Research groups and inspection crews need a battery-powered, two-wheel drive robot base that carries instruments through halls, plant rooms and wet yards with hard, level floors. One operator runs a fleet, repairs it in its own workshop and pays for every idle day. It wants ordinary wearing parts and few different spares.

The base must fit what the fleet already owns:
- a sealed 14.4 V, 19.8 Ah pack, 112 × 62 × 127 mm and 1.4 kg, limited to 20 A, with a round six-pole socket in one end
- payload plates with M4 holes in two rows 142 mm apart, at 0, 127, 154 and 287 mm from the front, and two 25-pole D-sub plugs 157 mm apart that draw up to 5 A together
- a charging dock that meets the nose at two points 28 mm apart, 92 mm above the floor
- a track kit that may be fitted later: its belts run on 132 mm pulleys on the drive axle and need guiding behind them; its 15 mm idler axle lies 290 mm behind.

The maker has machining, sheet-metal, printing and electronics benches, and regular suppliers for castings, mouldings, forgings, gears, rubber, extrusions and surface treatment.

| Target | Value |
|---|---|
| Volume | 300 a year |
| Payload, spread and centred on the hole pattern | 100 kg |
| Top speed | 2.5 m/s |
| Running time | 1.5 h |
| Length × width, driving straight | at most 650 × 430 mm |
| Payload face above floor | at most 210 mm |
| Turning on the spot, all swinging parts included | within a 1.1 m circle |
| Clearance under the body | at least 50 mm |
| Mass with battery | at most 14 kg |
| Protection | IP67 |
| Stop from top speed, fully loaded, by the power button | within 5 m |
| Battery change | no tools |
| Maker's cost without battery, tooling spread over five years | at most €2,500 |

## Design

## What 100 kg asks of wheels and motors

Loaded, the base weighs 112 kg, or 1,099 N. The payload's centre lies 109 mm behind the drive axle. With the rear support touching 409 mm behind the axle, each drive wheel carries 981 × 300/409/2 = 360 N, plus about 45 N of the base itself: 405 N. I allow bumps of 2.5 times that.

I assume a rolling resistance of 3 % on a hard floor: 33 N. On a 254 mm tyre, 2.5 m/s is 188 rpm.

## Choices of layout

| Question | Chosen | Rejected, and why |
|---|---|---|
| Rear support | two casters, 316 mm apart | One in the middle: the payload's centre may wander only 99 mm sideways before the base tips, against 146 mm, each with the caster swung the worst way. |
| Motors | one above the other, overlapping across the hull | End to end: two 50 mm motors push each drive out by 20 mm. That makes 430 mm with no gap between them, and any gap breaks the limit. |
| Reduction | three spur stages | Two stages: each needs 11.2 to 1, so a 17-tooth pinion needs a 190-tooth wheel. At module 0.8 that is 152 mm, in a room 95 mm high. |
| Battery access | from the right side | From above, the payload must come off. At the tail, the caster bracket stands in the way. |

The motors' axes lie 21 mm above and below the drive axle, so the 36 mm cans pass each other with 6 mm to spare. The right drive is the left one turned over. Gear case and cover are therefore made 600 times a year each, instead of as left and right versions of 300, and the operator stocks one kind.

## 125 to 1, and the axle behind it

Three stages of 17 to 85 teeth give 125 to 1. A 2,050 rpm/V motor then turns the wheel at 2,050 × 12/125 = 197 rpm without load on a nearly empty pack, above the 188 needed.

| Per wheel | Rated, 10 A | Peak, 20 A |
|---|---|---|
| Torque: A × 0.0047 × 125 × 0.75 | 4.4 N m | 8.8 N m |
| Thrust at 127 mm | 35 N | 69 N |

Two wheels give 69 N rated against the 33 N needed. At peak, the last stage's teeth carry 8.8/0.034 = 259 N. Over 10 mm at module 0.8 that is 259/(10 × 0.8 × 0.30) = 108 MPa, easy for case-hardened 16MnCr5.

The wheel hangs 72 mm outside a 6004 bearing, with a 6902 inboard, 47.5 mm away. The 6004 carries 405 × 119.5/47.5 = 1,020 N and the 6902 carries 610 N. Their static ratings of about 5.0 and 2.25 kN allow 4.9 and 3.7 times that. The 17 mm stub sees 405 × 53/480 = 45 MPa, and titanium grade 2 yields at 275. Titanium stays clean on a wet stub that the wheel slides over, where plating would wear. It makes a poor seal track, so the lip runs on a hardened 420 sleeve.

Four posts tie the two gear cases together, so most of the bending from the overhung wheels runs through metal instead of the plastic sides.

## The tail

The casters are bought units rated at 80 kg. Swung outward, each pushes up with 158 N, 130 mm outside the bracket's neck: 158 × 130/294 = 70 MPa in the 49 × 6 mm crossbar. 5052-H32 yields at about 193 MPa, or 2.8 times that. At 5 mm the stress is 101 MPa and the margin 1.9, under my 2.5. Tapped aluminium bars in the hull take the bracket's screws, so the plastic is only squeezed.

## Keeping water out and letting heat out

The hull has one dry room, closed by two side plates on sponge gaskets squeezed from 3 to 1.8 mm. The battery sits outside it, in a well that drains outward; only its sealed plug passes through.

A sealed room traps heat, so a finned sink closes a window in the left plate. The power board passes its heat to the sink through a gap pad, and the sink's tongue also reaches over the left gear case. A sealed fan blows on the fins from outside. I estimate 1.5 W/K, so 40 W of losses give 27 K; this needs a test.

## Reaching the battery

The pack lies crosswise behind the right tyre. A hand knob releases the wheel, a quarter turn opens the door, and the pack pulls out. The price is that the base must be propped up. A loose block can slip under a loaded base while the wheel is off, so the hull must get a fold-down lever stand that lifts the right side and locks. Its strength and footing have to be worked out for the full payload; it adds mass and must fold away above the 50 mm clearance. Daily charging goes through the dock contacts, so changes should be rare.

## Stopping

Rolling resistance alone needs 2.5²/(2 × 0.03 × 9.81) = 10.6 m. The red button therefore drops a relay that lays a 0.47 ohm resistor across the motor supply, and the motors brake into it. At top speed they give 188 × 125/2,050 = 11.5 V; less some 1.5 V in the diodes, that drives about 10 A through each. The controller brakes with 8 A at most, to keep an empty base's tail down, so the resistor must be worked out again for the empty base as well as the loaded one.

## Pieces and processes

Over five years, 1,500 sets share the moulds. That settles moulding for the hull, where ribs, grooves and bosses then come without machining.

| Pieces | Material | Process and what it asks |
|---|---|---|
| Hull, side plates, pods, vent cover, guide strip, door, cap | PC-ABS | moulded; 0.6 to 1° draft on most walls, rounded inside corners |
| Track pulleys | PA6-GF30 | moulded |
| Front plate | PA12 | powder printed; carries no load, needs no mould |
| Gaskets | silicone sponge | laser-cut |
| Caster bracket | 5052-H32 | laser-cut, bent at 7 mm radius, powder coated |
| Latch cam | stainless 304 | laser-cut |
| Gear housings, covers | 6061-T6 | milled; bearing seats bored from the joint face |
| Tie posts, wheel adapters | 6061-T6 | turned |
| Nut bars; heat sink | 6061-T6; 6063-T6 | sawn from bar; from extrusion |
| Gears, countershafts | 16MnCr5 | turned, hobbed, hardened |
| Output shafts; seal sleeves | titanium grade 2; stainless 420 | turned, ground |
| Jack screws | brass C360 | turned from hexagon bar |
| Power board | FR4 | etched, soldered |

Motors, bearings, seals, tyres, rims, casters, fan, connectors and pack are bought.

## Leads

Nothing crosses a moving joint. Each motor has three 1.5 mm² phase leads and one sensor lead; the battery has two of 2.5 mm². The controller holds both drives to 14 A together, which leaves the payload its 5 A within the pack's 20 A. Two sealed sockets in the deck take the payload's plugs. Nothing else stands on the deck. A small board with a USB socket and a power outlet, plugged into the front one, would lie bare in the wet, stand 21 mm above the rails and be in the way of every payload plate that uses both sockets; the brief asks for neither.

## Assembly and repair

The hull gets its inserts, nut bars, deck sockets and dock contacts, and then its right side is closed. Both drives, joined by their posts, are screwed to the left plate with the sink and board, and plugged in on the bench. This chassis slides in from the left and stops 70 mm short while the remaining leads are connected. Then come front plate, pods, battery, bracket, casters and wheels. A shaft seal can be changed from outside with the case closed.

## Check against the brief

The model below still lacks the stand, the parking brakes and the second stop relay. All three hold up its release.

| Target | Verdict |
|---|---|
| 300 a year | not shown: the processes suit it, but the machining hours for 600 gear housings and 600 covers have to be worked out |
| 100 kg | to be tested: on a level floor with both casters touching, axle, bearings, casters and bracket hold by the sums above; side loads from turning, the plastic hull and the side plates are not worked out |
| 2.5 m/s | met at 14.4 V: 236 rpm without load against 188, which spares 2.9 V for the 4.8 A that each motor then draws; to be tested on a nearly empty pack, where 197 leaves little for the load |
| 1.5 h | to be tested: the pack gives 285/1.5 = 190 W; driving at top speed takes about 33 × 2.5 = 83 W and the 40 W of losses, which leaves 67 W for the payload and for holding the parking brakes open; a payload that draws its full 5 × 14.4 = 72 W throughout misses the 1.5 h. The operator must say whether that is meant; if so, losses and brakes must fall to 190 − 83 − 72 = 35 W |
| 650 × 430 mm | met: 586 × 390 |
| Payload face 210 mm | met: 184 at the rails, 187 at the lips of the latch pockets |
| 1.1 m circle | met: 0.98 m with a caster pointing outward |
| Clearance 50 mm | met: 59 under the track pulleys, 62 under the pods |
| 14 kg | to be tested: adding up the pieces gives 12 kg, which leaves about 2 kg for the stand, the brakes and the second relay; to be weighed with them |
| IP67 | to be tested for the dry room, fan and button, and for the deck sockets with no plug in them |
| Stop in 5 m | to be tested: estimated at 3.7 m with the 0.47 ohm resistor, so to be estimated again once that is settled |
| No tools | missed as long as a block has to hold the base up; the hand knob and the quarter turn need no tools |
| €2,500 | not costed, so prices and the moulds' share must be added up before release; identical drives, bought wheels and casters, shared moulds and the printed front plate serve it, the titanium shafts, the stand and the parking brakes do not |
| Fit to the fleet's pack, plates, dock and track kit | places met: well 113 × 63 mm; M4 rows 142 mm apart, at 0, 127, 154 and 287 mm; sockets 157 mm apart; contacts 28 mm apart, 92 mm up; 16 mm idler bores at 290 mm. Open: the plates' outline, to be asked of the operator, as they must clear the latch lips and the bracket 16 mm behind the last holes; and the belts' pull on the side plates, to be worked out |

Weak spots that must go:
- There is no parking brake, so a loaded base rolls away on a slope when switched off. Each drive needs a spring-applied brake that closes without power, but is held open until the wheels stand, or it could lift the tail of an empty base; its torque and place have to be worked out, as only 10 mm are free behind each motor.
- The button is no safety-rated stop. It must drop two monitored relays through a contact of its own for each, so that one stuck contact can neither keep the motors fed nor keep the brake resistor out, and the four-pole plug that it shares with the fan is full and must give way to one with six; a risk assessment sets the level they have to reach.

Weak spots I accept:
- A 1:12 ramp needs 91 + 33 = 124 N, available only briefly at peak. This is a base for level floors.
- A heavy payload on a small foot belongs on the rails, not in the middle of the deck.
- The fuse lies inside the dry room, so changing it means opening the left side.
- The motor shafts have no seal, so the gears must have grease that does not flow, never oil.

design.py (build123d, millimetres) builds the pieces and their assembly, and ends with product, the parts list, where each made piece names the folder of its shop programs. Its other words: bodies: what moves as one, the first standing still; joins: how the copies of a body hold; joints: a tree, each at 0 in the pose drawn; stops: copies that meet at the end of a range; couples: gears, screws, belts and cables; rolls: how it runs on the floor; cables: drawn only; order: each copy with the way it comes from, and how far; show: about six seconds of the product at work; along: threaded on before the wire is fixed; carries: the load of its use; yearly: how many are made in a year; spec: the ratings, loads, sizes and flows of such a product; drives: what moves each axis; tools: tool points with their payload. Part 1 of 4:

FILE: design.py
"""Two-wheel drive rover base: sealed hull, two brushless spur-gear drives, two tail casters."""
import math

from build123d import *


# Hull, side and drive pieces are drawn about the drive axle: X toward the tail, Y up, Z out to the left.
# A size in _U is a distance from the middle plane, one in _H a height above the axle.
TYRE_R = 127
AXLE_Z = TYRE_R
DRAFT = 1  # degrees
DEEP_DRAFT = 0.6  # on the long cores
SHUT_DRAFT = 4  # where the mould's halves shut on each other
WALL = 3
COVE_R, RIB_COVE_R = 1.2, 0.8  # in the inside corners of moulded walls, and at the roots of ribs
BOSS_D = 8
INSERT_HOLE = {3: 4, 4: 5}  # brass heat-set inserts, by thread
CLEARANCE = {2: 2.4, 3: 3.4, 4: 4.5, 6: 6.6, 8: 9, 12: 13}  # ISO 273 medium
INSERT_L, INSERT_DEPTH = 4, 6  # M3

# Hull
HULL_U = 77
RAIL_H, DECK_H, SKIRT_H = 57, 54, -59
BELLY_H = 80 - AXLE_Z  # ground clearance
NOSE_X, NOSE_CORNER_X = -68, -51
TAIL_ARC = [(332, RAIL_H), (347, 37), (356, 14)]
TAIL_NOTCH = [(350, 13), (352, -24), (359, -31), (340, SKIRT_H)]  # the foot is cut back, so that the casters swing by with room for their play
CORNER_R = 5
RAIL_U, LUG_U, LUG_L = 67, 63, 15
DECK_FRONT_X, DECK_END_X, RIDGE_L = -43, 264, 4
DECK_HOLE_X, DECK_HOLE_U, DECK_HOLE_DEPTH = (-33, 94, 121, 254), 71, 4.5
LATCH_X, LATCH_L, LATCH_W, LATCH_U, LATCH_LIP = (41, 198), 26, 12, 68, 2.5
LATCH_FLOOR_H = 53
FRONT_WALL_X, FRONT_CHAMFER, CHEEK_U = -50, 7, 66
BULKHEAD_X, REAR_WALL_X, REAR_BAY_U = 200, 338, 63
SEAL_LAND = 4.5  # end face of the dry room
RIB_X, RIB_W, RIB_H = (58, 108), 7, 47.5  # under the deck
BLADE_X, BLADE_W, BLADE_H, BLADE_U = (47, 94, 122), 4.2, 43, (50, 73)  # deep ribs; under load the first comes to rest on the gear cases
TOP_SCREW_H, SKIRT_SCREW_H, SKIRT_SCREW_X = 51.5, -53, (-25, 71, 140)
RIB_SCREWS = [(x, TOP_SCREW_H) for x in RIB_X]
BROW_SCREW = (-49, TOP_SCREW_H)  # draws the plate's top front corner onto the gasket
BROW_CORE, BROW_CORE_D = (-44, 53), 2.5  # cores the cheek beside its insert
TOP_SCREWS = RIB_SCREWS + [BROW_SCREW]  # beside the gasket's groove the heads are not sunk
BULKHEAD_SCREWS = [(BULKHEAD_X + 11, h) for h in (44, 4, -36)]
ROOM_SCREWS = TOP_SCREWS + BULKHEAD_SCREWS + [(-59, 0), *[(x, SKIRT_SCREW_H) for x in SKIRT_SCREW_X]]
LEFT_SCREWS = ROOM_SCREWS + [(295, 43), (341, 20), (335, -40), (272, -45)]
RIGHT_SCREWS = ROOM_SCREWS + [(296, 45), (334, 30), (342, -23), (319, -50), (263, -50), (243, 46), (232, 0), (222, -42)]
BAY_X, BAY_U = (0, 157), -47
DSUB_PITCH, DSUB_SHELL = 47.04, (38.4, 7.9)  # DB-25, IEC 60807
DSUB_CUTOUT = (41, 10.4)
SOCKET_FLANGE, SOCKET_FLANGE_T, SOCKET_BACK = (58, 19), 2, 10  # a sealed socket's wide flange; depth to the end of its potted solder cups
HULL_GASKET_T, HULL_GASKET_GAP, THIN_GASKET_T, THIN_GASKET_GAP = 3, 1.8, 1.5, 1  # sponge: the hull's is squeezed by 40 % at the screws, since the plates give between them, the thin ones by a third
NUT_BAR, NUT_BAR_H = (40, 8, 10), 38  # tapped bars in the cheeks, which the caster bracket is screwed through to; their top
CONTACTS, CONTACT_D, CONTACT_RING, CONTACT_GROOVE = [(-35, 14), (-35, -14)], 5, (5, 1), (7.6, 0.75)  # for the charging dock: height, side; O-ring and its seat
TERMINAL_HOLE, TERMINAL_B, TERMINAL_T, TERMINAL_F, TERMINAL_H = 5.3, 8, 0.75, 7, 10  # crimp ring terminal M5
TERMINAL_BARREL, TERMINAL_BARREL_L, TERMINAL_SLEEVE = 3.3, 4.8, 4.3

# Front plate
FRONT_FACE = [(DECK_FRONT_X - 0.3, DECK_H), (-55, 49), (-61, 35), (-61, -27)]
FRONT_U = CHEEK_U - 0.5
FRONT_SCREWS = [(40, 50), (40, -50), (-17, 23), (-17, -23)]  # height, side
FRONT_BOSS_X, FRONT_SEAT_X = -54.5, -56.5
FRONT_NOTCH_W, FRONT_NOTCH_H, FRONT_NOTCH_SLOPE = 11, 3, 14
FRONT_STEP, FRONT_STEP_H = 4, 2  # the plate is narrower below this height

# Side plates
PLATE_T, PLATE_EDGE_R = 4, 1
PLATE_U = HULL_U + PLATE_T
SCREW_SINK_D, SCREW_SINK = 7.5, 1.6
LIP_T, LIP_H, LIP_PLAY = 3, 3, 0.2  # lips that locate the plate in the dry room and carry the deck
TOP_LIPS = [(8, 82), (83, 34), (155, 78)]  # middle, length
PLUG_SEAT = 5  # rubber plug at the foot of the rear bore
REAR_AXLE_X, REAR_BORE = 290, 16
LEFT_BOSS_D, LEFT_BOSS_H = 35, 6
RIGHT_BOSS_D, RIGHT_BOSS_TOP_D, RIGHT_BOSS_H = 58, 44, 8
VENT_X, VENT_PITCH, VENT_W = 248, 7, 4.5
VENT_ROWS = [(36.5, 13, 4), (20.5, 13, 4), (6, 10, 3)]  # height, length, count
POD_X = 139
POD_SCREW_X, POD_SCREW_H = 40, 41
VENT_SOCKET_AT, VENT_SOCKET_PANEL = (192.5, -18), 3  # for the fan and the button; the plate is thinned round it
M8_THREAD, M8_FLANGE, M8_FACE, M8_TAIL, M8_NUT = 10, 13, 8, 10, (12, 2.5)  # rear-mounted M8 socket, IEC 61076-2-104
M8_PLUG_Z, M8_PLUG_D, M8_RING_L, M8_TURN, M8_ARM = 1, 12.5, 11, 19, 24  # its angled plug
BREATHER_AT, BREATHER, BREATHER_HOLE = (192.5, 22), (10, 0.3), 4  # a membrane lets air through and keeps water out

# Battery: a sealed BB-2590 pack on a sealed plug, in a well that is shut off from the dry room and drains outward
BATTERY = (112, 62, 127)
BATTERY_END_U = 95  # outer end, on the right
WELL_PLAY, WELL_WALL, WELL_R = 0.5, 2.5, 4
PLUG_X, PLUG_THREAD, PLUG_FLANGE_T, PLUG_NOSE_D, PLUG_NOSE_L = 170, 20, 2, 17, 8
PLUG_FLAT, PLUG_PINS = 9, (6, 4.8, 2.4, 4)  # the flat that clocks the plug, from its axis; pins: count, circle's radius, diameter, length
PLUG_RING, PLUG_GROOVE = (21, 1.5), (2, 1.15)  # O-ring under the flange: bore, cord; groove width, depth
WELL_FLOOR_U = BATTERY[2] - BATTERY_END_U + PLUG_FLANGE_T

# Pods, about their own middle on the side plate's face
POD_H, POD_BACK, POD_DEPTH, POD_WALL, POD_TIP_R = 65, 8, 29, 2.5, 5
POD_TOP_X, POD_WAIST_X, POD_FOOT_X, POD_WAIST_H = 88, 69, 105, 8  # top and foot before rounding
LEFT_COLLAR, LEFT_WINDOW = (132, 97), (122, 68)
RIGHT_COLLAR, RIGHT_WINDOW = (122, 115), (BATTERY[0] + 1, BATTERY[1] + 1)  # the window guides the battery
FINGER_WINDOW = (56, 102)  # room to pinch the battery and pull it
COVER_T, COVER_GAP, PANEL_RISE = 2.5, 0.3, 3
COVER_SEAT = POD_DEPTH - COVER_T
VENT_FACE = POD_DEPTH - 2  # the raised panel then passes the tyre by 4
VENT_SEAT = VENT_FACE - COVER_T
VENT_SCREWS = [(-69, -42), (69, -42)]
VENT_SCREW_SINK_D, VENT_SCREW_SINK = 14, 2
TROUGH_X, TROUGH_H, TROUGH_BANK = 55, (-30, -56), 60  # across each foot, round its screw; the bank in degrees from upright
VENT_PANEL_X, VENT_PANEL_H = (41, 48), (44, -50)  # top, foot
SLOT_W, SLOT_PITCH, SLOT_TOP_H, SLOT_ROWS, SLOT_SPLIT_X = 4, 7, 39, 10, 25
SIDE_SLOT_L, SIDE_SLOT_EDGE = 12, 5.5  # from the pod's outline
BUTTON_AT, BUTTON_HOLE = (59, 37), 16.2
SNAP_X, SNAP_W, SNAP_H, SNAP_T, SNAP_BARB, SNAP_PLAY = 29.5, 22, 55, 2, 0.8, 0.3
STRIP_H, STRIP_SCREWS = 46, [(x, 56) for x in (-75, -25, 25, 75)]
EARS = [(63, -POD_H - WALL, -28), (66, 22, STRIP_H - COVER_GAP)]  # beside the door: inner edge, foot, top
EAR_SCREWS, EAR_SINK_D, EAR_SEAT, EAR_CORE_R = [(-79, -54), (79, -54)], 8.5, 22.5, 1.1
POD_RIB_T, POD_RIB_TOP, SIDE_RIB_H, FOOT_RIB_X, FOOT_RIB_H = 1.8, 25, (20, -2), (23, 38, 59), -57

# Battery door: it hooks behind the guide strip, and a quarter turn of the cap swings a cam under a ledge of the pod
DOOR_X, DOOR_H, DOOR_FACE, DOOR_BAR_R = 60, (45, -58), 28, 4.5
DOOR_BACK = DOOR_FACE - COVER_T
SCALLOP_X, SCALLOP_W, SCALLOP_H = 27, 44, -52
DOOR_HOLES = [(20, 16), (38, -22), (35, -37)]
DOOR_RIB_T, DOOR_RIB_Z = 2, 18
TONGUE_X, TONGUE_W, TONGUE_T, TONGUE_LAP = 39, 16, 3, 4
THRUST_PAD, THRUST_AT = (29, 29, 16), (43, 15)  # sponge, squeezed by 28 %: the pair holds the battery on its plug with 100 N
CAP_H, CAP_D, CAP_GRIP, CAP_TURN = -19, 58, (13, 46, 5), 90
STEM_D, STEM_FLATS, STEM_PLAY = 11, 8, 0.2
CAM_T, CAM_W, CAM_R, CAM_TAIL, CAM_HUB_D, CAM_FACE = 2.5, 14, 42, 22, 20, 22.5
CAM_BACK = CAM_FACE - CAM_T
LEDGE_END_X, LEDGE_RAMP = 14, (10, 1.3)  # length and rise of its lead-in

# Heat sink, fan and power board
SINK_X, SINK_BASE, SINK_T, SINK_TONGUE = 135, (92, 72), 6.5, 27  # the tongue reaches forward over the left gear housing
SINK_THREAD, SINK_DRILL = 4.3, 5.1  # blind, so that no water follows the screws
FIN_L, FIN_H, FIN_T, FIN_PITCH, FINS = 68, 13, 1.8, 5.5, 9
SINK_WINDOW = (70, 48)
SINK_SCREWS = [(x, h) for x in (-41, 41) for h in (-16, 16)] + [(x, h) for x in (-20, 20) for h in (-30, 30)]
CASE_PAD, CASE_PAD_GAP = (14, 60, 1), 0.8  # gap pad between the housing and the tongue
BOARD, BOARD_T, BOARD_GAP = (108, 84), 1.6, 3
BOARD_SCREWS = [(x, h) for x in (-41, 41) for h in (-31, 31)]
BOARD_U = HULL_U - SINK_T - BOARD_GAP  # its back
PAD, PAD_H = (72, 18), 11  # gap pad behind the six half bridges
PHASE_PLUG, PHASE_AT, PHASE_PITCH = (12.6, 5.6, 18), [(-19, 38), (19, 38)], 3.5  # MR30: left, right
SIGNAL_PLUG, SIGNAL_AT = (13.9, 4.5, 9), [(-35, 38.5, 0), (35, 38.5, 0), (-50.5, -5, 90), (-47.5, -21, 90)]  # JST PH: Hall left, Hall right, SMBus, fan and button
PAYLOAD_PLUG, PAYLOAD_AT = (12.7, 7.4, 17), (0, 37)  # Micro-Fit 3.0
DOCK_PLUG, DOCK_AT, DOCK_PITCH = (6.7, 7.4, 17), (-17, -10), 3  # Micro-Fit 3.0
BRAKE_PLUG, BRAKE_AT, BRAKE_PITCH = (10.2, 5.2, 18), (46.5, -21), 5  # XT30
SUPPLY_PLUG, SUPPLY_AT, SUPPLY_PITCH = (15.6, 26, 8.4), (-29, -27.5), 7.2  # XT60
SUPPLY_PINS_Y, SUPPLY_HOLE, PHASE_HOLE = -38.2, 2.7, 1.9
FAN, FAN_T, FAN_PITCH, FAN_H, FAN_SEAT = 40, 10, 32, 0, 22

# Jack screws of the bays' sockets
JACK_AF, JACK_H, JACK_NUT = 5, 2.4, 4.3
JACK_SHOULDER_D = 4  # it passes deck and gasket, seats on the socket's flange and so sets the gasket's squeeze
JACK_END, JACK_RELIEF = 4, (2.3, 1.3)  # the M3 end's length; diameter and width of its relief
JACK_THREAD, JACK_DRILL = 4.2, 5  # M2, blind within the shoulder

# Drive: three spur stages of 17 to 85 teeth, 125 to 1
# Each drive takes 12 g of tacky synthetic gear grease, NLGI 2, on the teeth and between the seal's lips; the bearings are shielded and greased for life
# A film of neutral silicone flange sealant closes the cover's joint and the motor's face
PINION_TEETH, WHEEL_TEETH = 17, 85
MODULES = (0.5, 0.6, 0.8)
BACKLASH = 0.04  # on each gear
STAGE = WHEEL_TEETH / PINION_TEETH
CENTRES = [m * (PINION_TEETH + WHEEL_TEETH) / 2 for m in MODULES]
MESH_ANGLES = (168, 68, -18)  # from each wheel to its pinion
PRESS = 0.02  # wheels and seal sleeves on their shafts


def polar(start, length, angle):
    return start[0] + length * math.cos(math.radians(angle)), start[1] + length * math.sin(math.radians(angle))


SLOW_AT = polar((0, 0), CENTRES[2], MESH_ANGLES[2])
FAST_AT = polar(SLOW_AT, CENTRES[1], MESH_ANGLES[1])
MOTOR_AT = polar(FAST_AT, CENTRES[0], MESH_ANGLES[0])
CASE_X, CASE_H, CASE_R = (-39, 77), 42.5, 6
WAIST_H, WAIST_X, WAIST_WALL, WAIST_R = 38, (22, 32), 2.2, 10  # the front is lower, to clear the back of the bay socket
CASE_CUTS, CASE_POCKET_R = (21, 22.5, 14.5), 7  # pocket corners: front, rear foot, rear top
COVER_U, JOINT_U, FLOOR_U, NOSE_U, NOSE_D = 30, 38, 68, 98, 48
REBATE_X, REBATE_U = SINK_X - SINK_BASE[0] / 2 - SINK_TONGUE - 1, HULL_U - SINK_T - CASE_PAD_GAP  # for the heat sink's tongue
TIE_SCREWS = [(x, s * h) for x, h in ((-33, 32), (71, 36)) for s in (-1, 1)]
TIE_SINK_D, TIE_SINK = 8, 11.5
DOWELS, DOWEL_D, DOWEL_L, DOWEL_DEPTH = [(-34.5, 24), (72, -26)], 3, 16, 9  # they enter the housing before the countershafts' bearings do
DOWEL_SLOT_L = 4  # the second stands in a slot that points at the first, and only clocks the cover
MOUNT_R, MOUNT_ANGLES = 29.5, range(30, 360, 60)
MOUNT_THREAD, MOUNT_DRILL = 6.3, 7.4  # blind: they lie on the wet side of the O-ring
RING_BORE, RING_CORD, RING_GROOVE = 68, 2, (2.7, 1.6)  # O-ring 68 x 2; groove width and depth
GROOVE_R = (RING_BORE + RING_CORD - RING_GROOVE[0]) / 2
BEARINGS = {"625": (5, 16, 5, 8.5), "6902": (15, 28, 7, 19.2), "6004": (20, 42, 12, 27)}  # bore, outside, width, inner ring; tight on the shafts, sliding in H7 seats
RELIEF_D, RELIEF = {"625": 12, "6902": 23}, 0.5  # keeps the inner ring off the floor
END_PLAY = 0.2  # of each shaft, under its bearing in the cover
SEAT_LEAD_IN = 0.6
TAIL_BEARING_U, MAIN_BEARING_U, LAND_BORE = 32, 77, 35
SEAL, SEAL_U = (25, 40, 7), 90.5  # DIN 3760 AS, its dust lip outward; it is put in and taken out from outside
SLEEVE_LEAD_IN = (0.6, 2)  # of the hardened sleeve that the seal runs on: on the radius, along the axis
RESISTOR_X, RESISTOR, RESISTOR_FOOT, RESISTOR_TAGS = 60, (15, 50, 16), (29, 2), 70  # 50 W in an aluminium case, on the right cover
RESISTOR_HOLES, RESISTOR_THREAD, RESISTOR_DRILL = [(s * 10.7, s * 19.85) for s in (-1, 1)], 5, 5.8
MOTOR_D, MOTOR_L, MOTOR_SHAFT, MOTOR_SHAFT_L, MOTOR_PILOT, MOTOR_HOLES = 36, 50, 3.175, 15, 13, 25
MOTOR_SCREWS = [polar(MOTOR_AT, MOTOR_HOLES / 2, MESH_ANGLES[0] + a) for a in (-90, 90)]
MOTOR_SINK_D, MOTOR_SINK = 6.5, 3.5
POST_D, POST_THREAD = 10, 11
LEAD_IN = 0.3
PINION_U, PINION_BORE, PINION_HUB_D, PINION_HUB_U = (38.5, 45), 3.2, 7.2, 32.5
MOTOR_FLAT, SET_SCREW_U, SET_SCREW_L = 0.3, 35.5, 3
FAST_SEAT_D, FAST_WHEEL_U, FAST_PINION_U = 8, (39.5, 44.5), (45.5, 54.5)
SLOW_SEAT_D, SLOW_WHEEL_U, SLOW_PINION_U = 10, (47, 53), (55, 67)
SHOULDER_D, HUB_WALL, HUB_ROOT = 7.5, 3, 0.6  # the root is eased for the quench
MAIN_WHEEL_U, MAIN_HUB_D, MAIN_HUB_U = (56, 66), 32, 72
LIGHTENINGS = [(6, 8, 13.5), (6, 10, 16), (8, 12, 23)]  # holes in the wheel of each stage: count, diameter, circle's radius
SHAFT_D, COLLAR_D, TAIL_SHOULDER_D = 20, 24, 18
CLIP_T, CLIP_GROOVE, CLIP_SLOT, CLIP_LUG, CLIP_B, CLIP_GAP, CLIP_HOLE = 1.2, 19, 1.3, 4, 2.6, 3.6, 2  # circlip DIN 471 20 x 1.2
STUB_D, STUB_U, STUB_PLAY, STUB_LEAD_IN, THREAD_D, SHAFT_END_U = 17, (102, 150.5), 0.03, 2, 8, 161
THREAD_RELIEF = (6.2, 2)
GEAR_B, GEAR_H, GEAR_L, GEAR_CHAMFER = 6, 6, 14, 0.3  # parallel keys, DIN 6885 A, tight in the shaft
WHEEL_B, WHEEL_H, WHEEL_L, WHEEL_CHAMFER = 5, 5, 20, 0.3
MAIN_KEY, STUB_KEY = (GEAR_B, GEAR_L, 3.5, 2.8), (WHEEL_B, WHEEL_L, 3, 2.3)  # keyways: width, length, depth in shaft and in hub
MAIN_KEY_U, STUB_KEY_U = 64, 126

# Wheels
TRACK_U, TYRE_W, TREAD_PITCHES = 155, 80, 28
SEAT_R, FLANGE_R, RIM_T, RIM_HOLE = 50.8, 64, 1.5, 31  # 4 inch rim
RIM_JOINT_U, BEAD_W, RIM_BEND = 149, 23, 6
BEAD_R = SEAT_R - 1.2  # the tyre is stretched onto its seat
BOLT_CIRCLE, WHEEL_ANGLE = 70, 61
ADAPTER_D, ADAPTER_T, ADAPTER_HUB_D, ADAPTER_END_U, ADAPTER_LEAD_IN = 86, 6, 38, 151, 1
ADAPTER_HOLE_D, ADAPTER_HOLE_R = 16, 31  # they lighten the flange between the bolts
PULLEY_R, PULLEY_U, PULLEY_WEB_U, PULLEY_BORE = 66, (90, 109), 106, 25
PULLEY_RING_R, PULLEY_RIBS, CLEATS, CLEAT = 45, 8, 26, (4, 1.5, 12)  # width, height, length
PULLEY_SCREW_R, PULLEY_THREAD, RIM_BOLT_HOLE = 16, 7, 8.4
PULLEY_RIB_R, PULLEY_BOSS = 29, (6, 2.5)  # where the ribs begin; the bosses where they cross the ring, and their holes
KNOB_D, KNOB_H, KNOB_SKIRT_D, KNOB_LOBE_H = 34, 15, 29, 8

# Caster bracket and casters, in floor coordinates
BRACKET_T, BRACKET_R = 6, 7  # 5 thick bears the payload only in an alloy that cracks at this radius
BRACKET_FRONT_X, BRACKET_WING_X, BRACKET_WING_U, BRACKET_NECK_U, BRACKET_WEB_X = 270, 322, 78, 62, 341
BRACKET_SCREW_X, BRACKET_SCREW_U = (279, 308), 71
EDGE_BREAK = 0.3  # on every cut edge, for the hand and the powder coat
NECK_R = 4  # eases the corner where the crossbar leaves the neck
BAR_Z, BAR_X, RAMP_U, RAMP_ANGLE = 91, (362, 411), 70, 40
PAD_Z, PAD_FRONT_X, PAD_U, PAD_R = 129, 335, (126, 189), 10
CASTER_X, CASTER_U, CASTER_ANGLE = 375, 158, -114
CASTER_D, CASTER_W, CASTER_TRAIL = 100, 30, 34
CASTER_HEAD_D, CASTER_HEAD_H, FORK_T, FORK_GAP, FORK_BEND = 50, 14, 2.5, 37, 2
FORK_BEAD, FORK_BEAD_SPAN = 1.2, [(26.5, -24), (30.5, -53)]  # pressed into each leg, along its trailing edge
WASHER_T = {3: 0.5, 4: 0.8, 5: 1}  # by thread; M3 and M4 are captive on their screws, ISO 10644

UP = (Align.CENTER, Align.CENTER, Align.MIN)
DOWN = (Align.CENTER, Align.CENTER, Align.MAX)


def across(u, inward=False):
    """The plane at u from the middle plane, facing out to the left or back toward the right."""
    return Plane((0, 0, u), x_dir=(1, 0, 0), z_dir=(0, 0, -1 if inward else 1))


def level(h):
    """The level plane at height h, facing up; its y points to the right side."""
    return Plane((0, h, 0), x_dir=(1, 0, 0), z_dir=(0, 1, 0))


def upright(x):
    """The upright plane at x, facing the tail; its x is the height, its y points to the left side."""
    return Plane((x, 0, 0), x_dir=(0, 1, 0), z_dir=(1, 0, 0))


def outline(points, radius=0):
    """The face inside the points; it faces up, whichever way round they run."""
    points = list(points)
    clockwise = sum((b[0] - a[0]) * (b[1] + a[1]) for a, b in zip(points, points[1:] + points[:1])) > 0
    with BuildSketch() as sketch:
        with BuildLine():
            Polyline(*(points[::-1] if clockwise else points), close=True)
        make_face()
        if radius:
            fillet(sketch.vertices(), radius)
    return sketch.sketch.face() if sketch.sketch.face().normal_at().Z > 0 else -sketch.sketch.face()


def oblong(x0, x1, h0, h1):
    return outline([(x0, h0), (x1, h0), (x1, h1), (x0, h1)])


def drafted(face, start, end, draft=DRAFT):
    """A face of the XY plane, drawn from z = start to z = end and narrowing on the way."""
    prism = Solid.extrude_taper(face if face.normal_at().Z > 0 else -face, (0, 0, abs(end - start)), draft)
    return (prism if end > start else prism.mirror(Plane.XY)).moved(Pos(0, 0, start))


def edges_at(shape, z):
    return shape.edges().filter_by_position(Axis.Z, z - 0.01, z + 0.01)


def pocket(face, start, end, draft=DRAFT, radius=COVE_R):
    """A drafted hollow with a fillet round its floor."""
    hollow = drafted(face, start, end, draft)
    return hollow.fillet(radius, edges_at(hollow, end))


def peg(at, d, start, end, draft=DRAFT):
    """A round boss or core pin that narrows from z = start to z = end."""
    length = abs(end - start)
    return Solid.make_cone(d / 2, d / 2 - length * math.tan(math.radians(draft)), length, Plane((*at, start), z_dir=(0, 0, end - start)))


def coved(solid, root, radius=COVE_R):
    """A boss or wall with a fillet round its root, which lies at the height `root`."""
    box = solid.bounding_box()
    way = 1 if box.center().Z > root else -1
    ground = Solid.make_box(box.size.X + 8 * radius, box.size.Y + 8 * radius, 1).moved(Pos(box.min.X - 4 * radius, box.min.Y - 4 * radius, root - (way > 0)))
    both = solid.fuse(ground).solid()
    foot = [e for f in both.faces().filter_by_position(Axis.Z, root - 0.01, root + 0.01) for w in f.inner_wires() for e in w.edges()]
    return both.fillet(radius, foot).cut(ground).solid()


def drilled(at, d, start, end):
    return Solid.make_cylinder(d / 2, abs(end - start), Plane((*at, start), z_dir=(0, 0, end - start)))


def turned(points):
    """The solid of revolution about Z through (radius, z) points."""
    return Solid.revolve(Plane.XZ * outline(points), 360, Axis.Z)


def rounded(size, radius, at=(0, 0)):
    with BuildSketch() as sketch:
        with Locations(at):
            RectangleRounded(*size, radius)
    return sketch.sketch.face()


def d_shape(size):
    """The outline of a D-sub shell, its sides at 10 degrees."""
    x, y = size[0] / 2 + 0.4, size[1] / 2
    lean = size[1] * math.tan(math.radians(10))
    return outline([(-x, y), (-x + lean, -y), (x - lean, -y), (x, y)], 2.5)


# Hull and side plates

def side_outline():
    with BuildSketch() as sketch:
        with BuildLine():
            ThreePointArc((NOSE_CORNER_X, RAIL_H), (NOSE_X, 0), (NOSE_CORNER_X + 1, SKIRT_H))
            Polyline((NOSE_CORNER_X + 1, SKIRT_H), *TAIL_NOTCH[::-1], TAIL_ARC[2])
            ThreePointArc(*TAIL_ARC[::-1])
            Line(TAIL_ARC[0], (NOSE_CORNER_X, RAIL_H))
        make_face()
        fillet([v for v in sketch.vertices() if v.Y > RAIL_H - 1 or v.Y < SKIRT_H + 1], CORNER_R)
    return sketch.sketch.face()


def room_outline(grow=0.0, ribs=True):
    """The mouth of the dry room."""
    front, rear = FRONT_WALL_X + WALL - grow, BULKHEAD_X + grow
    top, foot, cut = DECK_H - WALL + grow, BELLY_H + WALL - grow, FRONT_CHAMFER + 2 + grow * (2 - math.sqrt(2))
    points = [(front + cut, top), (front, top - cut), (front, foot), (rear, foot), (rear, top)]
    for x in RIB_X[::-1] if ribs else ():
        half = RIB_W / 2 - grow
        points += [(x + half + 1, top), (x + half - 1, RIB_H + grow), (x - half + 1, RIB_H + grow), (x - half - 1, top)]
    return outline(points, 1.5)


def tray_outlines():
    """The pockets that core out each cheek: tail, nose and four along the skirt."""
    front, top, foot = BULKHEAD_X + SEAL_LAND, DECK_H - 2, SKIRT_H + WALL
    tail = outline([(front, top), (front, foot), (338, foot), (354, -32), (348.5, -25), (346.5, 16), (351.5, 17), (344, 35), (330, top + 2),
                    (DECK_END_X + 6, top + 2), (DECK_END_X + 2, top)], 1.5)
    wall = FRONT_WALL_X + WALL - SEAL_LAND
    bow = [(-56, 42), (-61.5, 28), (NOSE_X + WALL - 0.3, 9)]
    brow = [(wall, 44), (wall + 3, 47), (wall - 2, 47)]
    nose = outline(brow + bow + [(x, -h) for x, h in bow[::-1]] + [(wall, -52)], 0.8)
    stops = (FRONT_WALL_X - 1, *SKIRT_SCREW_X, BULKHEAD_X + 5)
    high = BELLY_H + WALL - SEAL_LAND - foot
    slots = [rounded((b - a - BOSS_D + 1, high), 2, ((a + b) / 2, foot + high / 2)) for a, b in zip(stops, stops[1:])]
    return tail, nose, slots


def trough(plane, half, span, depth):
    """A drafted gap between the cheeks, which ends 2 x half wide on the plane and opens along its normal."""
    lean = abs(depth) * math.tan(math.radians(DEEP_DRAFT))
    sections = [plane.offset(d) * Pos((span[0] + span[1]) / 2, 0) * Wire.make_rect(span[1] - span[0], 2 * (half + w)) for d, w in ((0, 0), (depth, lean))]
    return Solid.make_loft(sections, ruled=True)


def rear_bay():  # open to the tail and wet
    mouth = rounded((DECK_H - BELLY_H - 2 * WALL + 1, 2 * REAR_BAY_U + 1), 2, ((DECK_H + BELLY_H) / 2, 0))
    return upright(0) * pocket(mouth, REAR_WALL_X, BULKHEAD_X + WALL, DEEP_DRAFT)


def deck_blade(x, side):
    """One half of a deep rib under the deck. It runs out before the side, where leads pass."""
    full, end = (side * u for u in BLADE_U)
    slope = math.tan(math.radians(DEEP_DRAFT))
    ceiling = Plane((x, DECK_H - WALL - HULL_U * slope, 0), x_dir=(1, 0, 0), z_dir=(0, 1, -side * slope))
    plan = outline([(a * (BLADE_W / 2 - u * slope), -side * u) for a, u in ((-1, -WALL), (1, -WALL), (1, HULL_U), (-1, HULL_U))])
    with BuildPart() as blade:
        add(ceiling * coved(Solid.extrude(plan, (0, 0, BLADE_H - ceiling.origin.Y)), 0, RIB_COVE_R))
        extrude(upright(x) * outline([(BLADE_H, 0), (BLADE_H, full), (DECK_H - WALL, end), (DECK_H, end), (DECK_H, 0)]), amount=BLADE_W, both=True, mode=Mode.INTERSECT)
    return blade.part


NUT_BAR_X = sum(BRACKET_SCREW_X) / 2


def nut_bar_seat():
    """Two blocks that the bracket's screws pass through, each with a lip at the bar's end, and a ledge under the bar."""
    end, top, foot = NUT_BAR[0] / 2 + 0.3, RAIL_H + WALL, NUT_BAR_H - NUT_BAR[1]
    inner = BRACKET_SCREW_X[1] - NUT_BAR_X - CLEARANCE[6]
    block = [(inner, top), (inner, NUT_BAR_H), (end, NUT_BAR_H), (end, foot + WALL), (end + 2, foot + WALL), (end + 2, top)]
    return [outline([(NUT_BAR_X + s * x, h) for x, h in block], 0.3) for s in (-1, 1)] + [rounded((2 * inner, 2), 0.6, (NUT_BAR_X, foot - 1.3))]


def hull_hollows(side):
    """What is open to one side: half of the dry room, the cheek's pockets round their bosses, and the insert holes."""
    tail_tray, nose_tray, skirt_trays = tray_outlines()
    face, floor, screws = side * HULL_U, side * CHEEK_U, LEFT_SCREWS if side > 0 else RIGHT_SCREWS
    with BuildPart() as hollows:
        add(pocket(tail_tray, face, floor))
        add([drafted(nose_tray, face, floor + side * (WALL + 0.5)), peg(BROW_CORE, BROW_CORE_D, face, floor + side * (WALL + 1))])
        add([pocket(f, face, floor) for f in skirt_trays])
        add([peg(p, BOSS_D + 0.4, floor, face) for p in screws if not FRONT_WALL_X < p[0] < BULKHEAD_X], mode=Mode.SUBTRACT)
        add(drafted(rounded((10, 14), 2, (DECK_HOLE_X[3], RAIL_H - 1)), floor, face), mode=Mode.SUBTRACT)
        add([drafted(f, floor, face, DEEP_DRAFT) for f in nut_bar_seat()], mode=Mode.SUBTRACT)
        add(drafted(room_outline(), face, 0, DEEP_DRAFT))
        add([deck_blade(x, side) for x in BLADE_X], mode=Mode.SUBTRACT)
        add([drilled(p, INSERT_HOLE[3], face, face - side * INSERT_DEPTH) for p in screws])
        add([peg(p, INSERT_HOLE[3] - 0.2, face, floor + side * WALL * (p[0] < DECK_FRONT_X)) for p in screws])
        if side > 0:  # a window behind the vent slots
            add(drafted(rounded((3 * VENT_PITCH + VENT_W - 1, 42), 3, (VENT_X + 1.5 * VENT_PITCH, 22)), floor + 0.5, REAR_BAY_U - 3, 2))
    return hollows.part


def contact_holes():
    """Through the front wall, each with the seat of an O-ring."""
    bores = ((CONTACT_D + 0.2, WALL + 1), CONTACT_GROOVE)
    return [upright(FRONT_WALL_X) * drilled(p, d, 0, depth) for p in CONTACTS for d, depth in bores]


def make_hull_body():
    with BuildPart() as hull:
        extrude(side_outline(), amount=HULL_U, both=True)
        with BuildSketch(level(DECK_H)):  # the deck lies between two rails
            with Locations((DECK_END_X, 0)):
                Rectangle(DECK_END_X - NOSE_X, 2 * RAIL_U, align=(Align.MAX, Align.CENTER))
            with Locations(*[(x, s * RAIL_U) for x in DECK_HOLE_X for s in (-1, 1)]):
                Rectangle(LUG_L, 2 * (RAIL_U - LUG_U), mode=Mode.SUBTRACT)
            with Locations((DECK_FRONT_X, 0)):
                Rectangle(DECK_FRONT_X - NOSE_X, 4 * RAIL_U, align=(Align.MAX, Align.CENTER), mode=Mode.SUBTRACT)
            with Locations((DECK_END_X + RIDGE_L, 0)):
                Rectangle(REAR_WALL_X - DECK_END_X, 2 * REAR_BAY_U, align=(Align.MIN, Align.CENTER))
        extrude(amount=RAIL_H - DECK_H, mode=Mode.SUBTRACT)
        with BuildPart(mode=Mode.SUBTRACT) as nose:  # the nose, set back for the front plate
            step = DECK_H - WALL
            extrude(outline([(NOSE_X - 2, SKIRT_H - 2), (FRONT_WALL_X, SKIRT_H - 2), (FRONT_WALL_X, step - FRONT_CHAMFER), (DECK_FRONT_X, step),
                             (DECK_FRONT_X, RAIL_H + 2), (NOSE_X - 2, RAIL_H + 2)]), amount=HULL_U, both=True)
            add(trough(upright(DECK_FRONT_X + 1), CHEEK_U, (SKIRT_H - 3, RAIL_H + 3), NOSE_X - DECK_FRONT_X - 4), mode=Mode.INTERSECT)
            fillet(nose.edges().filter_by(Axis.Y).filter_by_position(Axis.X, FRONT_WALL_X - 0.01, FRONT_WALL_X + 0.01), COVE_R)
        belly = trough(level(BELLY_H), REAR_BAY_U, (NOSE_X, 400), SKIRT_H - BELLY_H - 1)
        add(belly.fillet(COVE_R, belly.edges().filter_by(Axis.X).group_by(Axis.Y)[-1]), mode=Mode.SUBTRACT)
        add(trough(upright(REAR_WALL_X), REAR_BAY_U + 0.5, (SKIRT_H - 3, RAIL_H + 3), 30), mode=Mode.SUBTRACT)
        for hollow in (rear_bay(), hull_hollows(1), hull_hollows(-1)):
            add(hollow, mode=Mode.SUBTRACT)
        latches = [(x, s * LATCH_U) for x in LATCH_X for s in (-1, 1)]
        for x, y in latches:  # payload latch pockets with a raised lip
            with BuildSketch(level(RAIL_H)):
                with Locations((x, y)):
                    RectangleRounded(LATCH_L + 4, LATCH_W + 4, 6)
                Rectangle(1000, 2 * RAIL_U, mode=Mode.SUBTRACT)
            extrude(amount=LATCH_LIP)
            add(level(0) * drafted(rounded((LATCH_L, LATCH_W), 4, (x, y)), RAIL_H + LATCH_LIP, LATCH_FLOOR_H), mode=Mode.SUBTRACT)
        holes = [drilled((x, s * DECK_HOLE_U), INSERT_HOLE[4], RAIL_H, RAIL_H - DECK_HOLE_DEPTH) for x in DECK_HOLE_X for s in (-1, 1)]
        holes += [peg((x, s * BRACKET_SCREW_U), CLEARANCE[6] + 0.3, RAIL_H, NUT_BAR_H - 1, DEEP_DRAFT) for x in BRACKET_SCREW_X for s in (-1, 1)]
        for x in BAY_X:
            holes.append(drafted(Pos(x, -BAY_U) * d_shape(DSUB_CUTOUT), DECK_H + 0.1, DECK_H - 4.5))
            holes += [drilled((x + s * DSUB_PITCH / 2, -BAY_U), JACK_SHOULDER_D + 0.3, DECK_H, DECK_H - 4.5) for s in (-1, 1)]
        add([level(0) * h for h in holes], mode=Mode.SUBTRACT)
        add([upright(0) * peg(p, BOSS_D, FRONT_WALL_X, FRONT_BOSS_X) for p in FRONT_SCREWS])
        add([upright(0) * drilled(p, INSERT_HOLE[3], FRONT_BOSS_X, FRONT_BOSS_X + INSERT_L + 1) for p in FRONT_SCREWS], mode=Mode.SUBTRACT)
        add(contact_holes(), mode=Mode.SUBTRACT)
    return hull.part


def make_nut_bar():
    length, thick, wide = NUT_BAR
    with BuildPart() as bar:
        Box(length, wide, thick, align=DOWN)
        add([drilled((x - NUT_BAR_X, 0), 6, 0, -thick) for x in BRACKET_SCREW_X], mode=Mode.SUBTRACT)  # M6
    return bar.part


def gasket_outline(grow=0.0):
    with BuildSketch() as sketch:
        add(room_outline(SEAL_LAND - 0.7 + grow, ribs=False))
        add(room_outline(-grow), mode=Mode.SUBTRACT)
    return sketch.sketch.face()


def make_hull_gasket():
    with BuildPart() as gasket:
        with BuildSketch():
            add(gasket_outline())
            with Locations(*RIB_SCREWS):
                Circle(CLEARANCE[3] / 2, mode=Mode.SUBTRACT)
        extrude(amount=HULL_GASKET_T)
    return gasket.part


def side_plate(side, screws):
    """What both side plates share: outline, gasket groove, screw seats, axle bore and the pod's bosses."""
    inner, outer = side * HULL_U, side * PLATE_U
    inset = WALL + LIP_PLAY + LIP_T / 2
    lips = [((length, LIP_T), (x, DECK_H - inset)) for x, length in TOP_LIPS]
    lips += [((100, LIP_T), (POD_X, BELLY_H + inset)), ((LIP_T, 60), (FRONT_WALL_X + inset, 0))]
    with BuildPart() as plate:
        add(drafted(side_outline(), inner, outer))
        fillet(plate.edges().group_by(Axis.Z)[-1 if side > 0 else 0], PLATE_EDGE_R)
        add(Solid.extrude(Pos(0, 0, inner) * gasket_outline(0.6), (0, 0, side * HULL_GASKET_GAP)), mode=Mode.SUBTRACT)
        add([drafted(rounded(size, 0.8, at), inner + side * HULL_GASKET_GAP, inner - side * LIP_H) for size, at in lips])
        add([drilled(p, CLEARANCE[3], inner, outer) for p in screws], mode=Mode.SUBTRACT)
        add([drilled(p, SCREW_SINK_D, outer, outer - side * SCREW_SINK) for p in screws if p not in TOP_SCREWS], mode=Mode.SUBTRACT)
        add(peg((0, 0), NOSE_D + 0.3, inner, outer), mode=Mode.SUBTRACT)
        add([drilled(polar((0, 0), MOUNT_R, a), CLEARANCE[4], inner, outer) for a in MOUNT_ANGLES], mode=Mode.SUBTRACT)
        posts = [(POD_X + a * POD_SCREW_X, b * POD_SCREW_H) for a in (-1, 1) for b in (-1, 1)]
        posts += [(POD_X + x, h) for x, h in EAR_SCREWS if side < 0]
        top = outer + side * POD_BACK
        add([peg(p, BOSS_D, outer, top) for p in posts])
        add([drilled(p, INSERT_HOLE[3], top, top - side * (INSERT_DEPTH + 2)) for p in posts], mode=Mode.SUBTRACT)
    return plate.part

def sink_gasket_outline(grow=0.0):
    with BuildSketch() as sketch:
        RectangleRounded(SINK_BASE[0] - 2 + 2 * grow, SINK_BASE[1] - 2 + 2 * grow, 3)
        RectangleRounded(SINK_WINDOW[0] + 3 - 2 * grow, SINK_WINDOW[1] + 3 - 2 * grow, 2, mode=Mode.SUBTRACT)
    return sketch.sketch.face()


def make_left_plate():
    rear, top = (REAR_AXLE_X, 0), PLATE_U + LEFT_BOSS_H
    with BuildPart() as plate:
        add(side_plate(1, LEFT_SCREWS))
        add(peg(rear, LEFT_BOSS_D, PLATE_U, top, 3))
        add(peg(rear, REAR_BORE, top, HULL_U), mode=Mode.SUBTRACT)
        add(turned([(REAR_BORE / 2 + WALL, HULL_U), (LEFT_BOSS_D / 2 - WALL, HULL_U), (LEFT_BOSS_D / 2 - WALL - 0.3, top - WALL),
                    (REAR_BORE / 2 + WALL + 0.3, top - WALL)]).moved(Pos(*rear)), mode=Mode.SUBTRACT)  # cored from behind
        for h, length, count in VENT_ROWS:
            add([drafted(rounded((VENT_W, length), 2, (VENT_X + k * VENT_PITCH, h)), PLATE_U, HULL_U) for k in range(count)], mode=Mode.SUBTRACT)
        add(drafted(rounded(SINK_WINDOW, 1, (SINK_X, 0)), PLATE_U, HULL_U), mode=Mode.SUBTRACT)  # for the fins
        extrude(Pos(SINK_X, 0, HULL_U) * sink_gasket_outline(0.5), amount=THIN_GASKET_GAP, dir=(0, 0, 1), mode=Mode.SUBTRACT)
        add([drilled((SINK_X + x, h), CLEARANCE[3], HULL_U, PLATE_U) for x, h in SINK_SCREWS], mode=Mode.SUBTRACT)
        add(drilled(VENT_SOCKET_AT, M8_THREAD + 0.2, HULL_U, PLATE_U), mode=Mode.SUBTRACT)
        add(drilled(VENT_SOCKET_AT, 1.5 * M8_NUT[0], HULL_U + VENT_SOCKET_PANEL, PLATE_U), mode=Mode.SUBTRACT)
        add(peg(BREATHER_AT, BREATHER_HOLE, PLATE_U, HULL_U), mode=Mode.SUBTRACT)
    return plate.part


def well_outline(grow):
    """The battery well's section at its mouth, which is wider than its floor by the draft."""
    more = 2 * (grow + WELL_PLAY + (PLATE_U + WELL_FLOOR_U) * math.tan(math.radians(DEEP_DRAFT)))
    return rounded((round(BATTERY[0] + more, 1), round(BATTERY[1] + more, 1)), WELL_R + grow, (POD_X, 0))


def plug_section(play=0.0):
    """The battery plug's thread with its flat."""
    with BuildSketch() as sketch:
        Circle(PLUG_THREAD / 2 + play)
        with Locations((0, PLUG_FLAT + play)):
            Rectangle(PLUG_THREAD, PLUG_THREAD, align=(Align.CENTER, Align.MIN), mode=Mode.SUBTRACT)
    return sketch.sketch.face()


def make_right_plate():
    rear, top = (REAR_AXLE_X, 0), -PLATE_U - RIGHT_BOSS_H
    foot, crown, bore = RIGHT_BOSS_D / 2, RIGHT_BOSS_TOP_D / 2, REAR_BORE / 2
    with BuildPart() as plate:
        add(side_plate(-1, RIGHT_SCREWS))
        add(coved(turned([(0, -PLATE_U), (foot, -PLATE_U), (crown, top), (0, top)]), -PLATE_U).moved(Pos(*rear)))
        add(peg(rear, REAR_BORE, top, -HULL_U), mode=Mode.SUBTRACT)
        hollow = turned([(bore + WALL, -HULL_U), (foot - 1, -HULL_U), (crown - 1.5, top + WALL), (bore + WALL + 0.3, top + WALL)]).moved(Pos(*rear))
        add(hollow.fillet(COVE_R, edges_at(hollow, top + WALL)), mode=Mode.SUBTRACT)  # cored from behind
        well = drafted(well_outline(WELL_WALL), -HULL_U, WELL_FLOOR_U + WELL_WALL, DEEP_DRAFT)
        add([well, coved(well, -HULL_U).split(upright(POD_X + BATTERY[0] / 2), Keep.BOTTOM)])  # the root's fillet ends short of the bulkhead's gasket
        add(pocket(well_outline(0), -PLATE_U, WELL_FLOOR_U, DEEP_DRAFT), mode=Mode.SUBTRACT)
        extrude(Pos(PLUG_X, 0, WELL_FLOOR_U) * plug_section(0.1), amount=WELL_WALL, dir=(0, 0, 1), mode=Mode.SUBTRACT)
        add([peg((2 * POD_X - PLUG_X, h), 4, WELL_FLOOR_U, WELL_FLOOR_U - PLUG_FLANGE_T) for h in (-18, 18)])  # the battery's stops
    return plate.part


def make_front_plate():
    top, foot = FRONT_FACE[0], FRONT_FACE[-1]
    back = [(foot[0] + WALL, foot[1]), (foot[0] + WALL, 34), (-52.5, 46.5), (top[0] - 1.5, DECK_H - WALL + 0.2), (top[0], DECK_H - WALL + 0.5)]
    with BuildPart() as plate:
        extrude(outline(FRONT_FACE + back), amount=FRONT_U, both=True)
        with Locations((foot[0] + WALL, foot[1], 0)):  # a lip closes the gap to the hull
            Box(FRONT_WALL_X - 0.4 - foot[0] - WALL, WALL, 2 * FRONT_U, align=(Align.MIN, Align.MIN, Align.CENTER))
        with Locations((foot[0], foot[1], 0)):
            Box(FRONT_WALL_X - 0.4 - foot[0], FRONT_NOTCH_H - foot[1] + 2, FRONT_NOTCH_W + 4, align=(Align.MIN, Align.MIN, Align.CENTER))
        notch = [foot, (foot[0], FRONT_NOTCH_H), (FRONT_WALL_X - 2.4, FRONT_NOTCH_H - FRONT_NOTCH_SLOPE), (FRONT_WALL_X - 2.4, foot[1])]
        extrude(outline(notch), amount=FRONT_NOTCH_W / 2, both=True, mode=Mode.SUBTRACT)
        step = [(foot[1], FRONT_U), (FRONT_STEP_H, FRONT_U), (FRONT_STEP_H - FRONT_STEP, FRONT_U - FRONT_STEP), (foot[1], FRONT_U - FRONT_STEP)]
        for s in (-1, 1):
            extrude(upright(foot[0]) * outline([(h, s * u) for h, u in step]), amount=FRONT_WALL_X - foot[0], mode=Mode.SUBTRACT)
        for p in FRONT_SCREWS:
            add(upright(0) * drilled(p, 10, FRONT_SEAT_X - (0 if p[0] > 0 else 2), FRONT_BOSS_X))
            add(upright(0) * drilled(p, BOSS_D + 1, FRONT_BOSS_X, FRONT_WALL_X), mode=Mode.SUBTRACT)
            add(upright(0) * drilled(p, SCREW_SINK_D, FRONT_SEAT_X, NOSE_X), mode=Mode.SUBTRACT)
            add(upright(0) * drilled(p, CLEARANCE[3], FRONT_SEAT_X, FRONT_BOSS_X), mode=Mode.SUBTRACT)
    return plate.part


# Pods: track guides with a cover

def pod_outline(inset=0.0):
    with BuildSketch() as sketch:
        with BuildLine():
            for s in (-1, 1):
                ThreePointArc((s * POD_TOP_X, POD_H), (s * POD_WAIST_X, POD_WAIST_H), (s * POD_FOOT_X, -POD_H))
            Line((-POD_TOP_X, POD_H), (POD_TOP_X, POD_H))
            Line((-POD_FOOT_X, -POD_H), (POD_FOOT_X, -POD_H))
        make_face()
        fillet(sketch.vertices(), POD_TIP_R)
        if inset:
            offset(amount=-inset)
    face = sketch.sketch.face()
    return face if face.normal_at().Z > 0 else -face


def pod(collar, window, bosses):
    """A track guide: a tray on a collar, with a window and the cover's bosses as (place, top, thread)."""
    floor = POD_BACK + POD_WALL
    with BuildPart() as frame:
        add(drafted(pod_outline(), POD_BACK, POD_DEPTH, DEEP_DRAFT))
        add(coved(drafted(rounded(collar, 5), POD_BACK, 0), POD_BACK))
        add(pocket(pod_outline(POD_WALL - 0.2), POD_DEPTH, floor, DEEP_DRAFT), mode=Mode.SUBTRACT)
        add(pocket(rounded([v - 2 * POD_WALL + 0.6 for v in collar], 3), 0, POD_BACK), mode=Mode.SUBTRACT)
        add(drafted(rounded(window, 4), POD_BACK, floor), mode=Mode.SUBTRACT)
        add([drilled((a * POD_SCREW_X, b * POD_SCREW_H), CLEARANCE[3], POD_BACK, floor) for a in (-1, 1) for b in (-1, 1)], mode=Mode.SUBTRACT)
        for at, top, thread in bosses:
            add(coved(peg(at, INSERT_HOLE[thread] + 4.4, floor, top), floor))
            add([drilled(at, INSERT_HOLE[thread], top, top - 2 * thread), peg(at, INSERT_HOLE[thread] - 0.4, top, floor)], mode=Mode.SUBTRACT)
    return frame.part


def make_left_pod():
    with BuildPart() as frame:
        add(pod(LEFT_COLLAR, LEFT_WINDOW, [(p, VENT_SEAT - VENT_SCREW_SINK, 4) for p in VENT_SCREWS]))
        with Locations(*[(s * SNAP_X, SNAP_H + SNAP_PLAY, POD_BACK) for s in (-1, 1)]):  # windows for the cover's catches
            Box(SNAP_W + 1, SNAP_T + 2, POD_WALL, align=(Align.CENTER, Align.MAX, Align.MIN), mode=Mode.SUBTRACT)
        add([drafted(rounded((2, 4), 0.5, (x, POD_H - POD_WALL - 1)), POD_BACK + POD_WALL, VENT_SEAT, DEEP_DRAFT) for x in (-60, 0, 60)])  # the cover's seats
    return frame.part


def ears(hollow=False):
    """The right pod's four faces beside the door, or the hollows that core them from behind."""
    inset, wall = (POD_RIB_T + EAR_CORE_R,) * 2 if hollow else (1, 0)
    with BuildSketch() as sketch:
        for x, foot, top in EARS:
            with Locations(*[(s * (x + wall + POD_FOOT_X / 2), (foot + top) / 2) for s in (-1, 1)]):
                Rectangle(POD_FOOT_X, top - foot - 2 * wall)
        add(pod_outline(inset), mode=Mode.INTERSECT)
        if hollow:
            offset(amount=EAR_CORE_R)
    return [pocket(face, POD_BACK, COVER_SEAT, DEEP_DRAFT, RIB_COVE_R) if hollow else drafted(face, POD_BACK, POD_DEPTH, DEEP_DRAFT) for face in sketch.sketch.faces()]


def cam_room():
    """What lies under the ledge, from the stop to the end of the lead-in. It is open to the back and drains the pod."""
    stop, end, low, high = -CAM_W / 2, LEDGE_END_X + 0.5, POD_WALL - POD_H - 0.5, FOOT_RIB_H + 2.5
    length, rise = LEDGE_RAMP
    top = CAM_FACE + rise
    lean, shut = (top * math.tan(math.radians(a)) for a in (DEEP_DRAFT, SHUT_DRAFT))  # along the pod's wall; on the three sides where the mould shuts
    with BuildPart() as room:
        loft([oblong(stop - shut, end + shut, low, high + shut), Pos(0, 0, top) * oblong(stop, end, low + lean, high)], ruled=True)
        extrude(Plane.XZ * outline([(stop - shut, 0), (end + shut, 0), (end + shut, top), (end, top), (end - length, CAM_FACE), (stop - shut, CAM_FACE)]),
                amount=POD_H, both=True, mode=Mode.INTERSECT)
    return room.part


def make_right_pod():
    floor, wall = POD_BACK + POD_WALL, POD_WALL - POD_H - 0.6
    ribs = [oblong(s * x - POD_RIB_T / 2, s * x + POD_RIB_T / 2, wall, FOOT_RIB_H) for x in FOOT_RIB_X for s in (-1, 1)]
    ribs += [oblong(s * (DOOR_X + COVER_GAP), s * (POD_WAIST_X - 1), h - POD_RIB_T / 2, h + POD_RIB_T / 2) for h in SIDE_RIB_H for s in (-1, 1)]
    stop = -CAM_W / 2 - WALL
    with BuildPart() as frame:
        add(pod(RIGHT_COLLAR, RIGHT_WINDOW, [(p, COVER_SEAT, 3) for p in STRIP_SCREWS]))
        add(drafted(rounded(FINGER_WINDOW, 6), POD_BACK, floor), mode=Mode.SUBTRACT)
        add(ears())
        add(ears(hollow=True), mode=Mode.SUBTRACT)
        for p in EAR_SCREWS:
            add([coved(peg(p, EAR_SINK_D + 4, COVER_SEAT, EAR_SEAT - POD_WALL), COVER_SEAT, RIB_COVE_R), peg(p, BOSS_D, EAR_SEAT, POD_BACK)])
            add([peg(p, EAR_SINK_D, POD_DEPTH, EAR_SEAT), peg(p, CLEARANCE[3] + 0.4, POD_BACK, EAR_SEAT, DEEP_DRAFT)], mode=Mode.SUBTRACT)
        add([drafted(face, floor, POD_RIB_TOP, DEEP_DRAFT) for face in ribs])
        add(drafted(oblong(stop, LEDGE_END_X, wall, FOOT_RIB_H), floor, POD_RIB_TOP, DEEP_DRAFT))  # the ledge and the cam's stop
        add(cam_room(), mode=Mode.SUBTRACT)
    return frame.part


def raised_panel():
    """The vent cover's raised middle, as the solid to add and the hollow to take from behind it."""
    xs, hs = VENT_PANEL_X, VENT_PANEL_H
    face = lambda less: outline([(-xs[0] + less, hs[0] - less), (-xs[1] + less, hs[1] + less), (xs[1] - less, hs[1] + less), (xs[0] - less, hs[0] - less)])
    return coved(drafted(face(-PANEL_RISE), VENT_FACE, VENT_FACE + PANEL_RISE, 45), VENT_FACE), pocket(face(1 - PANEL_RISE), VENT_SEAT, VENT_SEAT + PANEL_RISE, 45)


def troughs(z, grow=0.0):
    """A scoop across each foot of the vent cover, sunk from z."""
    corners = [(TROUGH_X - grow, TROUGH_H[0] + grow), (POD_FOOT_X + 10, TROUGH_H[0] + grow), (POD_FOOT_X + 10, TROUGH_H[1] - grow), (TROUGH_X - grow, TROUGH_H[1] - grow)]
    return [drafted(outline([(s * x, h) for x, h in corners]), z, z - VENT_SCREW_SINK, TROUGH_BANK) for s in (-1, 1)]


def side_slot_end(h):
    """The side slots follow the pod's waist."""
    waist = Edge.make_three_point_arc((POD_TOP_X, POD_H), (POD_WAIST_X, POD_WAIST_H), (POD_FOOT_X, -POD_H))
    return waist.arc_center.X - math.sqrt(waist.radius ** 2 - (h - waist.arc_center.Y) ** 2) - SIDE_SLOT_EDGE


def vent_openings():
    """The grille: brick-laid slots in the panel, and at each end a column that runs from round the button to a corner above the screw."""
    rows = [SLOT_TOP_H - row * SLOT_PITCH for row in range(SLOT_ROWS)]
    panel = lambda h: VENT_PANEL_X[0] + (VENT_PANEL_X[1] - VENT_PANEL_X[0]) * (VENT_PANEL_H[0] - h) / (VENT_PANEL_H[0] - VENT_PANEL_H[1])
    side = lambda h: (panel(h) + PANEL_RISE + 2.5, min(side_slot_end(h), panel(h) + PANEL_RISE + 2.5 + SIDE_SLOT_L))
    with BuildSketch() as sketch:
        for row, h in enumerate(rows):
            end = panel(h) - 2
            spans = [(2, end)] if row % 2 == 0 else [(2, SLOT_SPLIT_X - 1.5), (SLOT_SPLIT_X + 1.5, end)]
            if abs(abs(h - FAN_H) - FAN_PITCH / 2) < 5:  # solid where the fan's bosses stand
                spans = [(2, FAN_PITCH / 2 - 4.5), (FAN_PITCH / 2 + 4.5, end)]
            for a, b in spans + [side(h)] * (row < SLOT_ROWS - 1):
                with Locations(((a + b) / 2, h)):
                    SlotOverall(b - a, SLOT_W)
        with Locations((sum(side(SLOT_TOP_H + SLOT_PITCH)) / 2, SLOT_TOP_H + SLOT_PITCH)):
            SlotOverall(SIDE_SLOT_L, SLOT_W)
        (a, b), h = side(rows[-1]), rows[-1] + SLOT_W / 2
        add(outline([(a, h), (b + 4, h), (a, h - SLOT_PITCH)], 1))
        mirror(about=Plane.YZ)
        with Locations(BUTTON_AT):
            Circle(BUTTON_HOLE / 2 + 2, mode=Mode.SUBTRACT)
            with Locations((0, BUTTON_HOLE / 2)):
                Rectangle(BUTTON_HOLE - 6, SLOT_PITCH, mode=Mode.SUBTRACT)
            with Locations((0, -BUTTON_HOLE / 2 + 2)):
                Rectangle(BUTTON_HOLE - 6, SLOT_PITCH, mode=Mode.SUBTRACT)
            Circle(BUTTON_HOLE / 2)
        for s in (-1, 1):  # clear the catches' barbs for the mould
            with Locations((s * SNAP_X, SNAP_H)):
                Rectangle(SNAP_W + 4, POD_H - SNAP_H, align=(Align.CENTER, Align.MIN))
                with Locations((-SNAP_W / 2 - 1, -2.5), (SNAP_W / 2 + 1, -2.5)):
                    Rectangle(2, 5)
    return sketch.sketch


def catch_width(x):
    """The wedge that holds a catch: its sides lean, since the mould shuts along them."""
    tip = SNAP_W / 2 - VENT_SEAT * math.tan(math.radians(SHUT_DRAFT))
    return Solid.extrude(Plane.XZ * outline([(x - SNAP_W / 2, VENT_SEAT), (x - tip, 0), (x + tip, 0), (x + SNAP_W / 2, VENT_SEAT)]), (0, POD_H, 0))
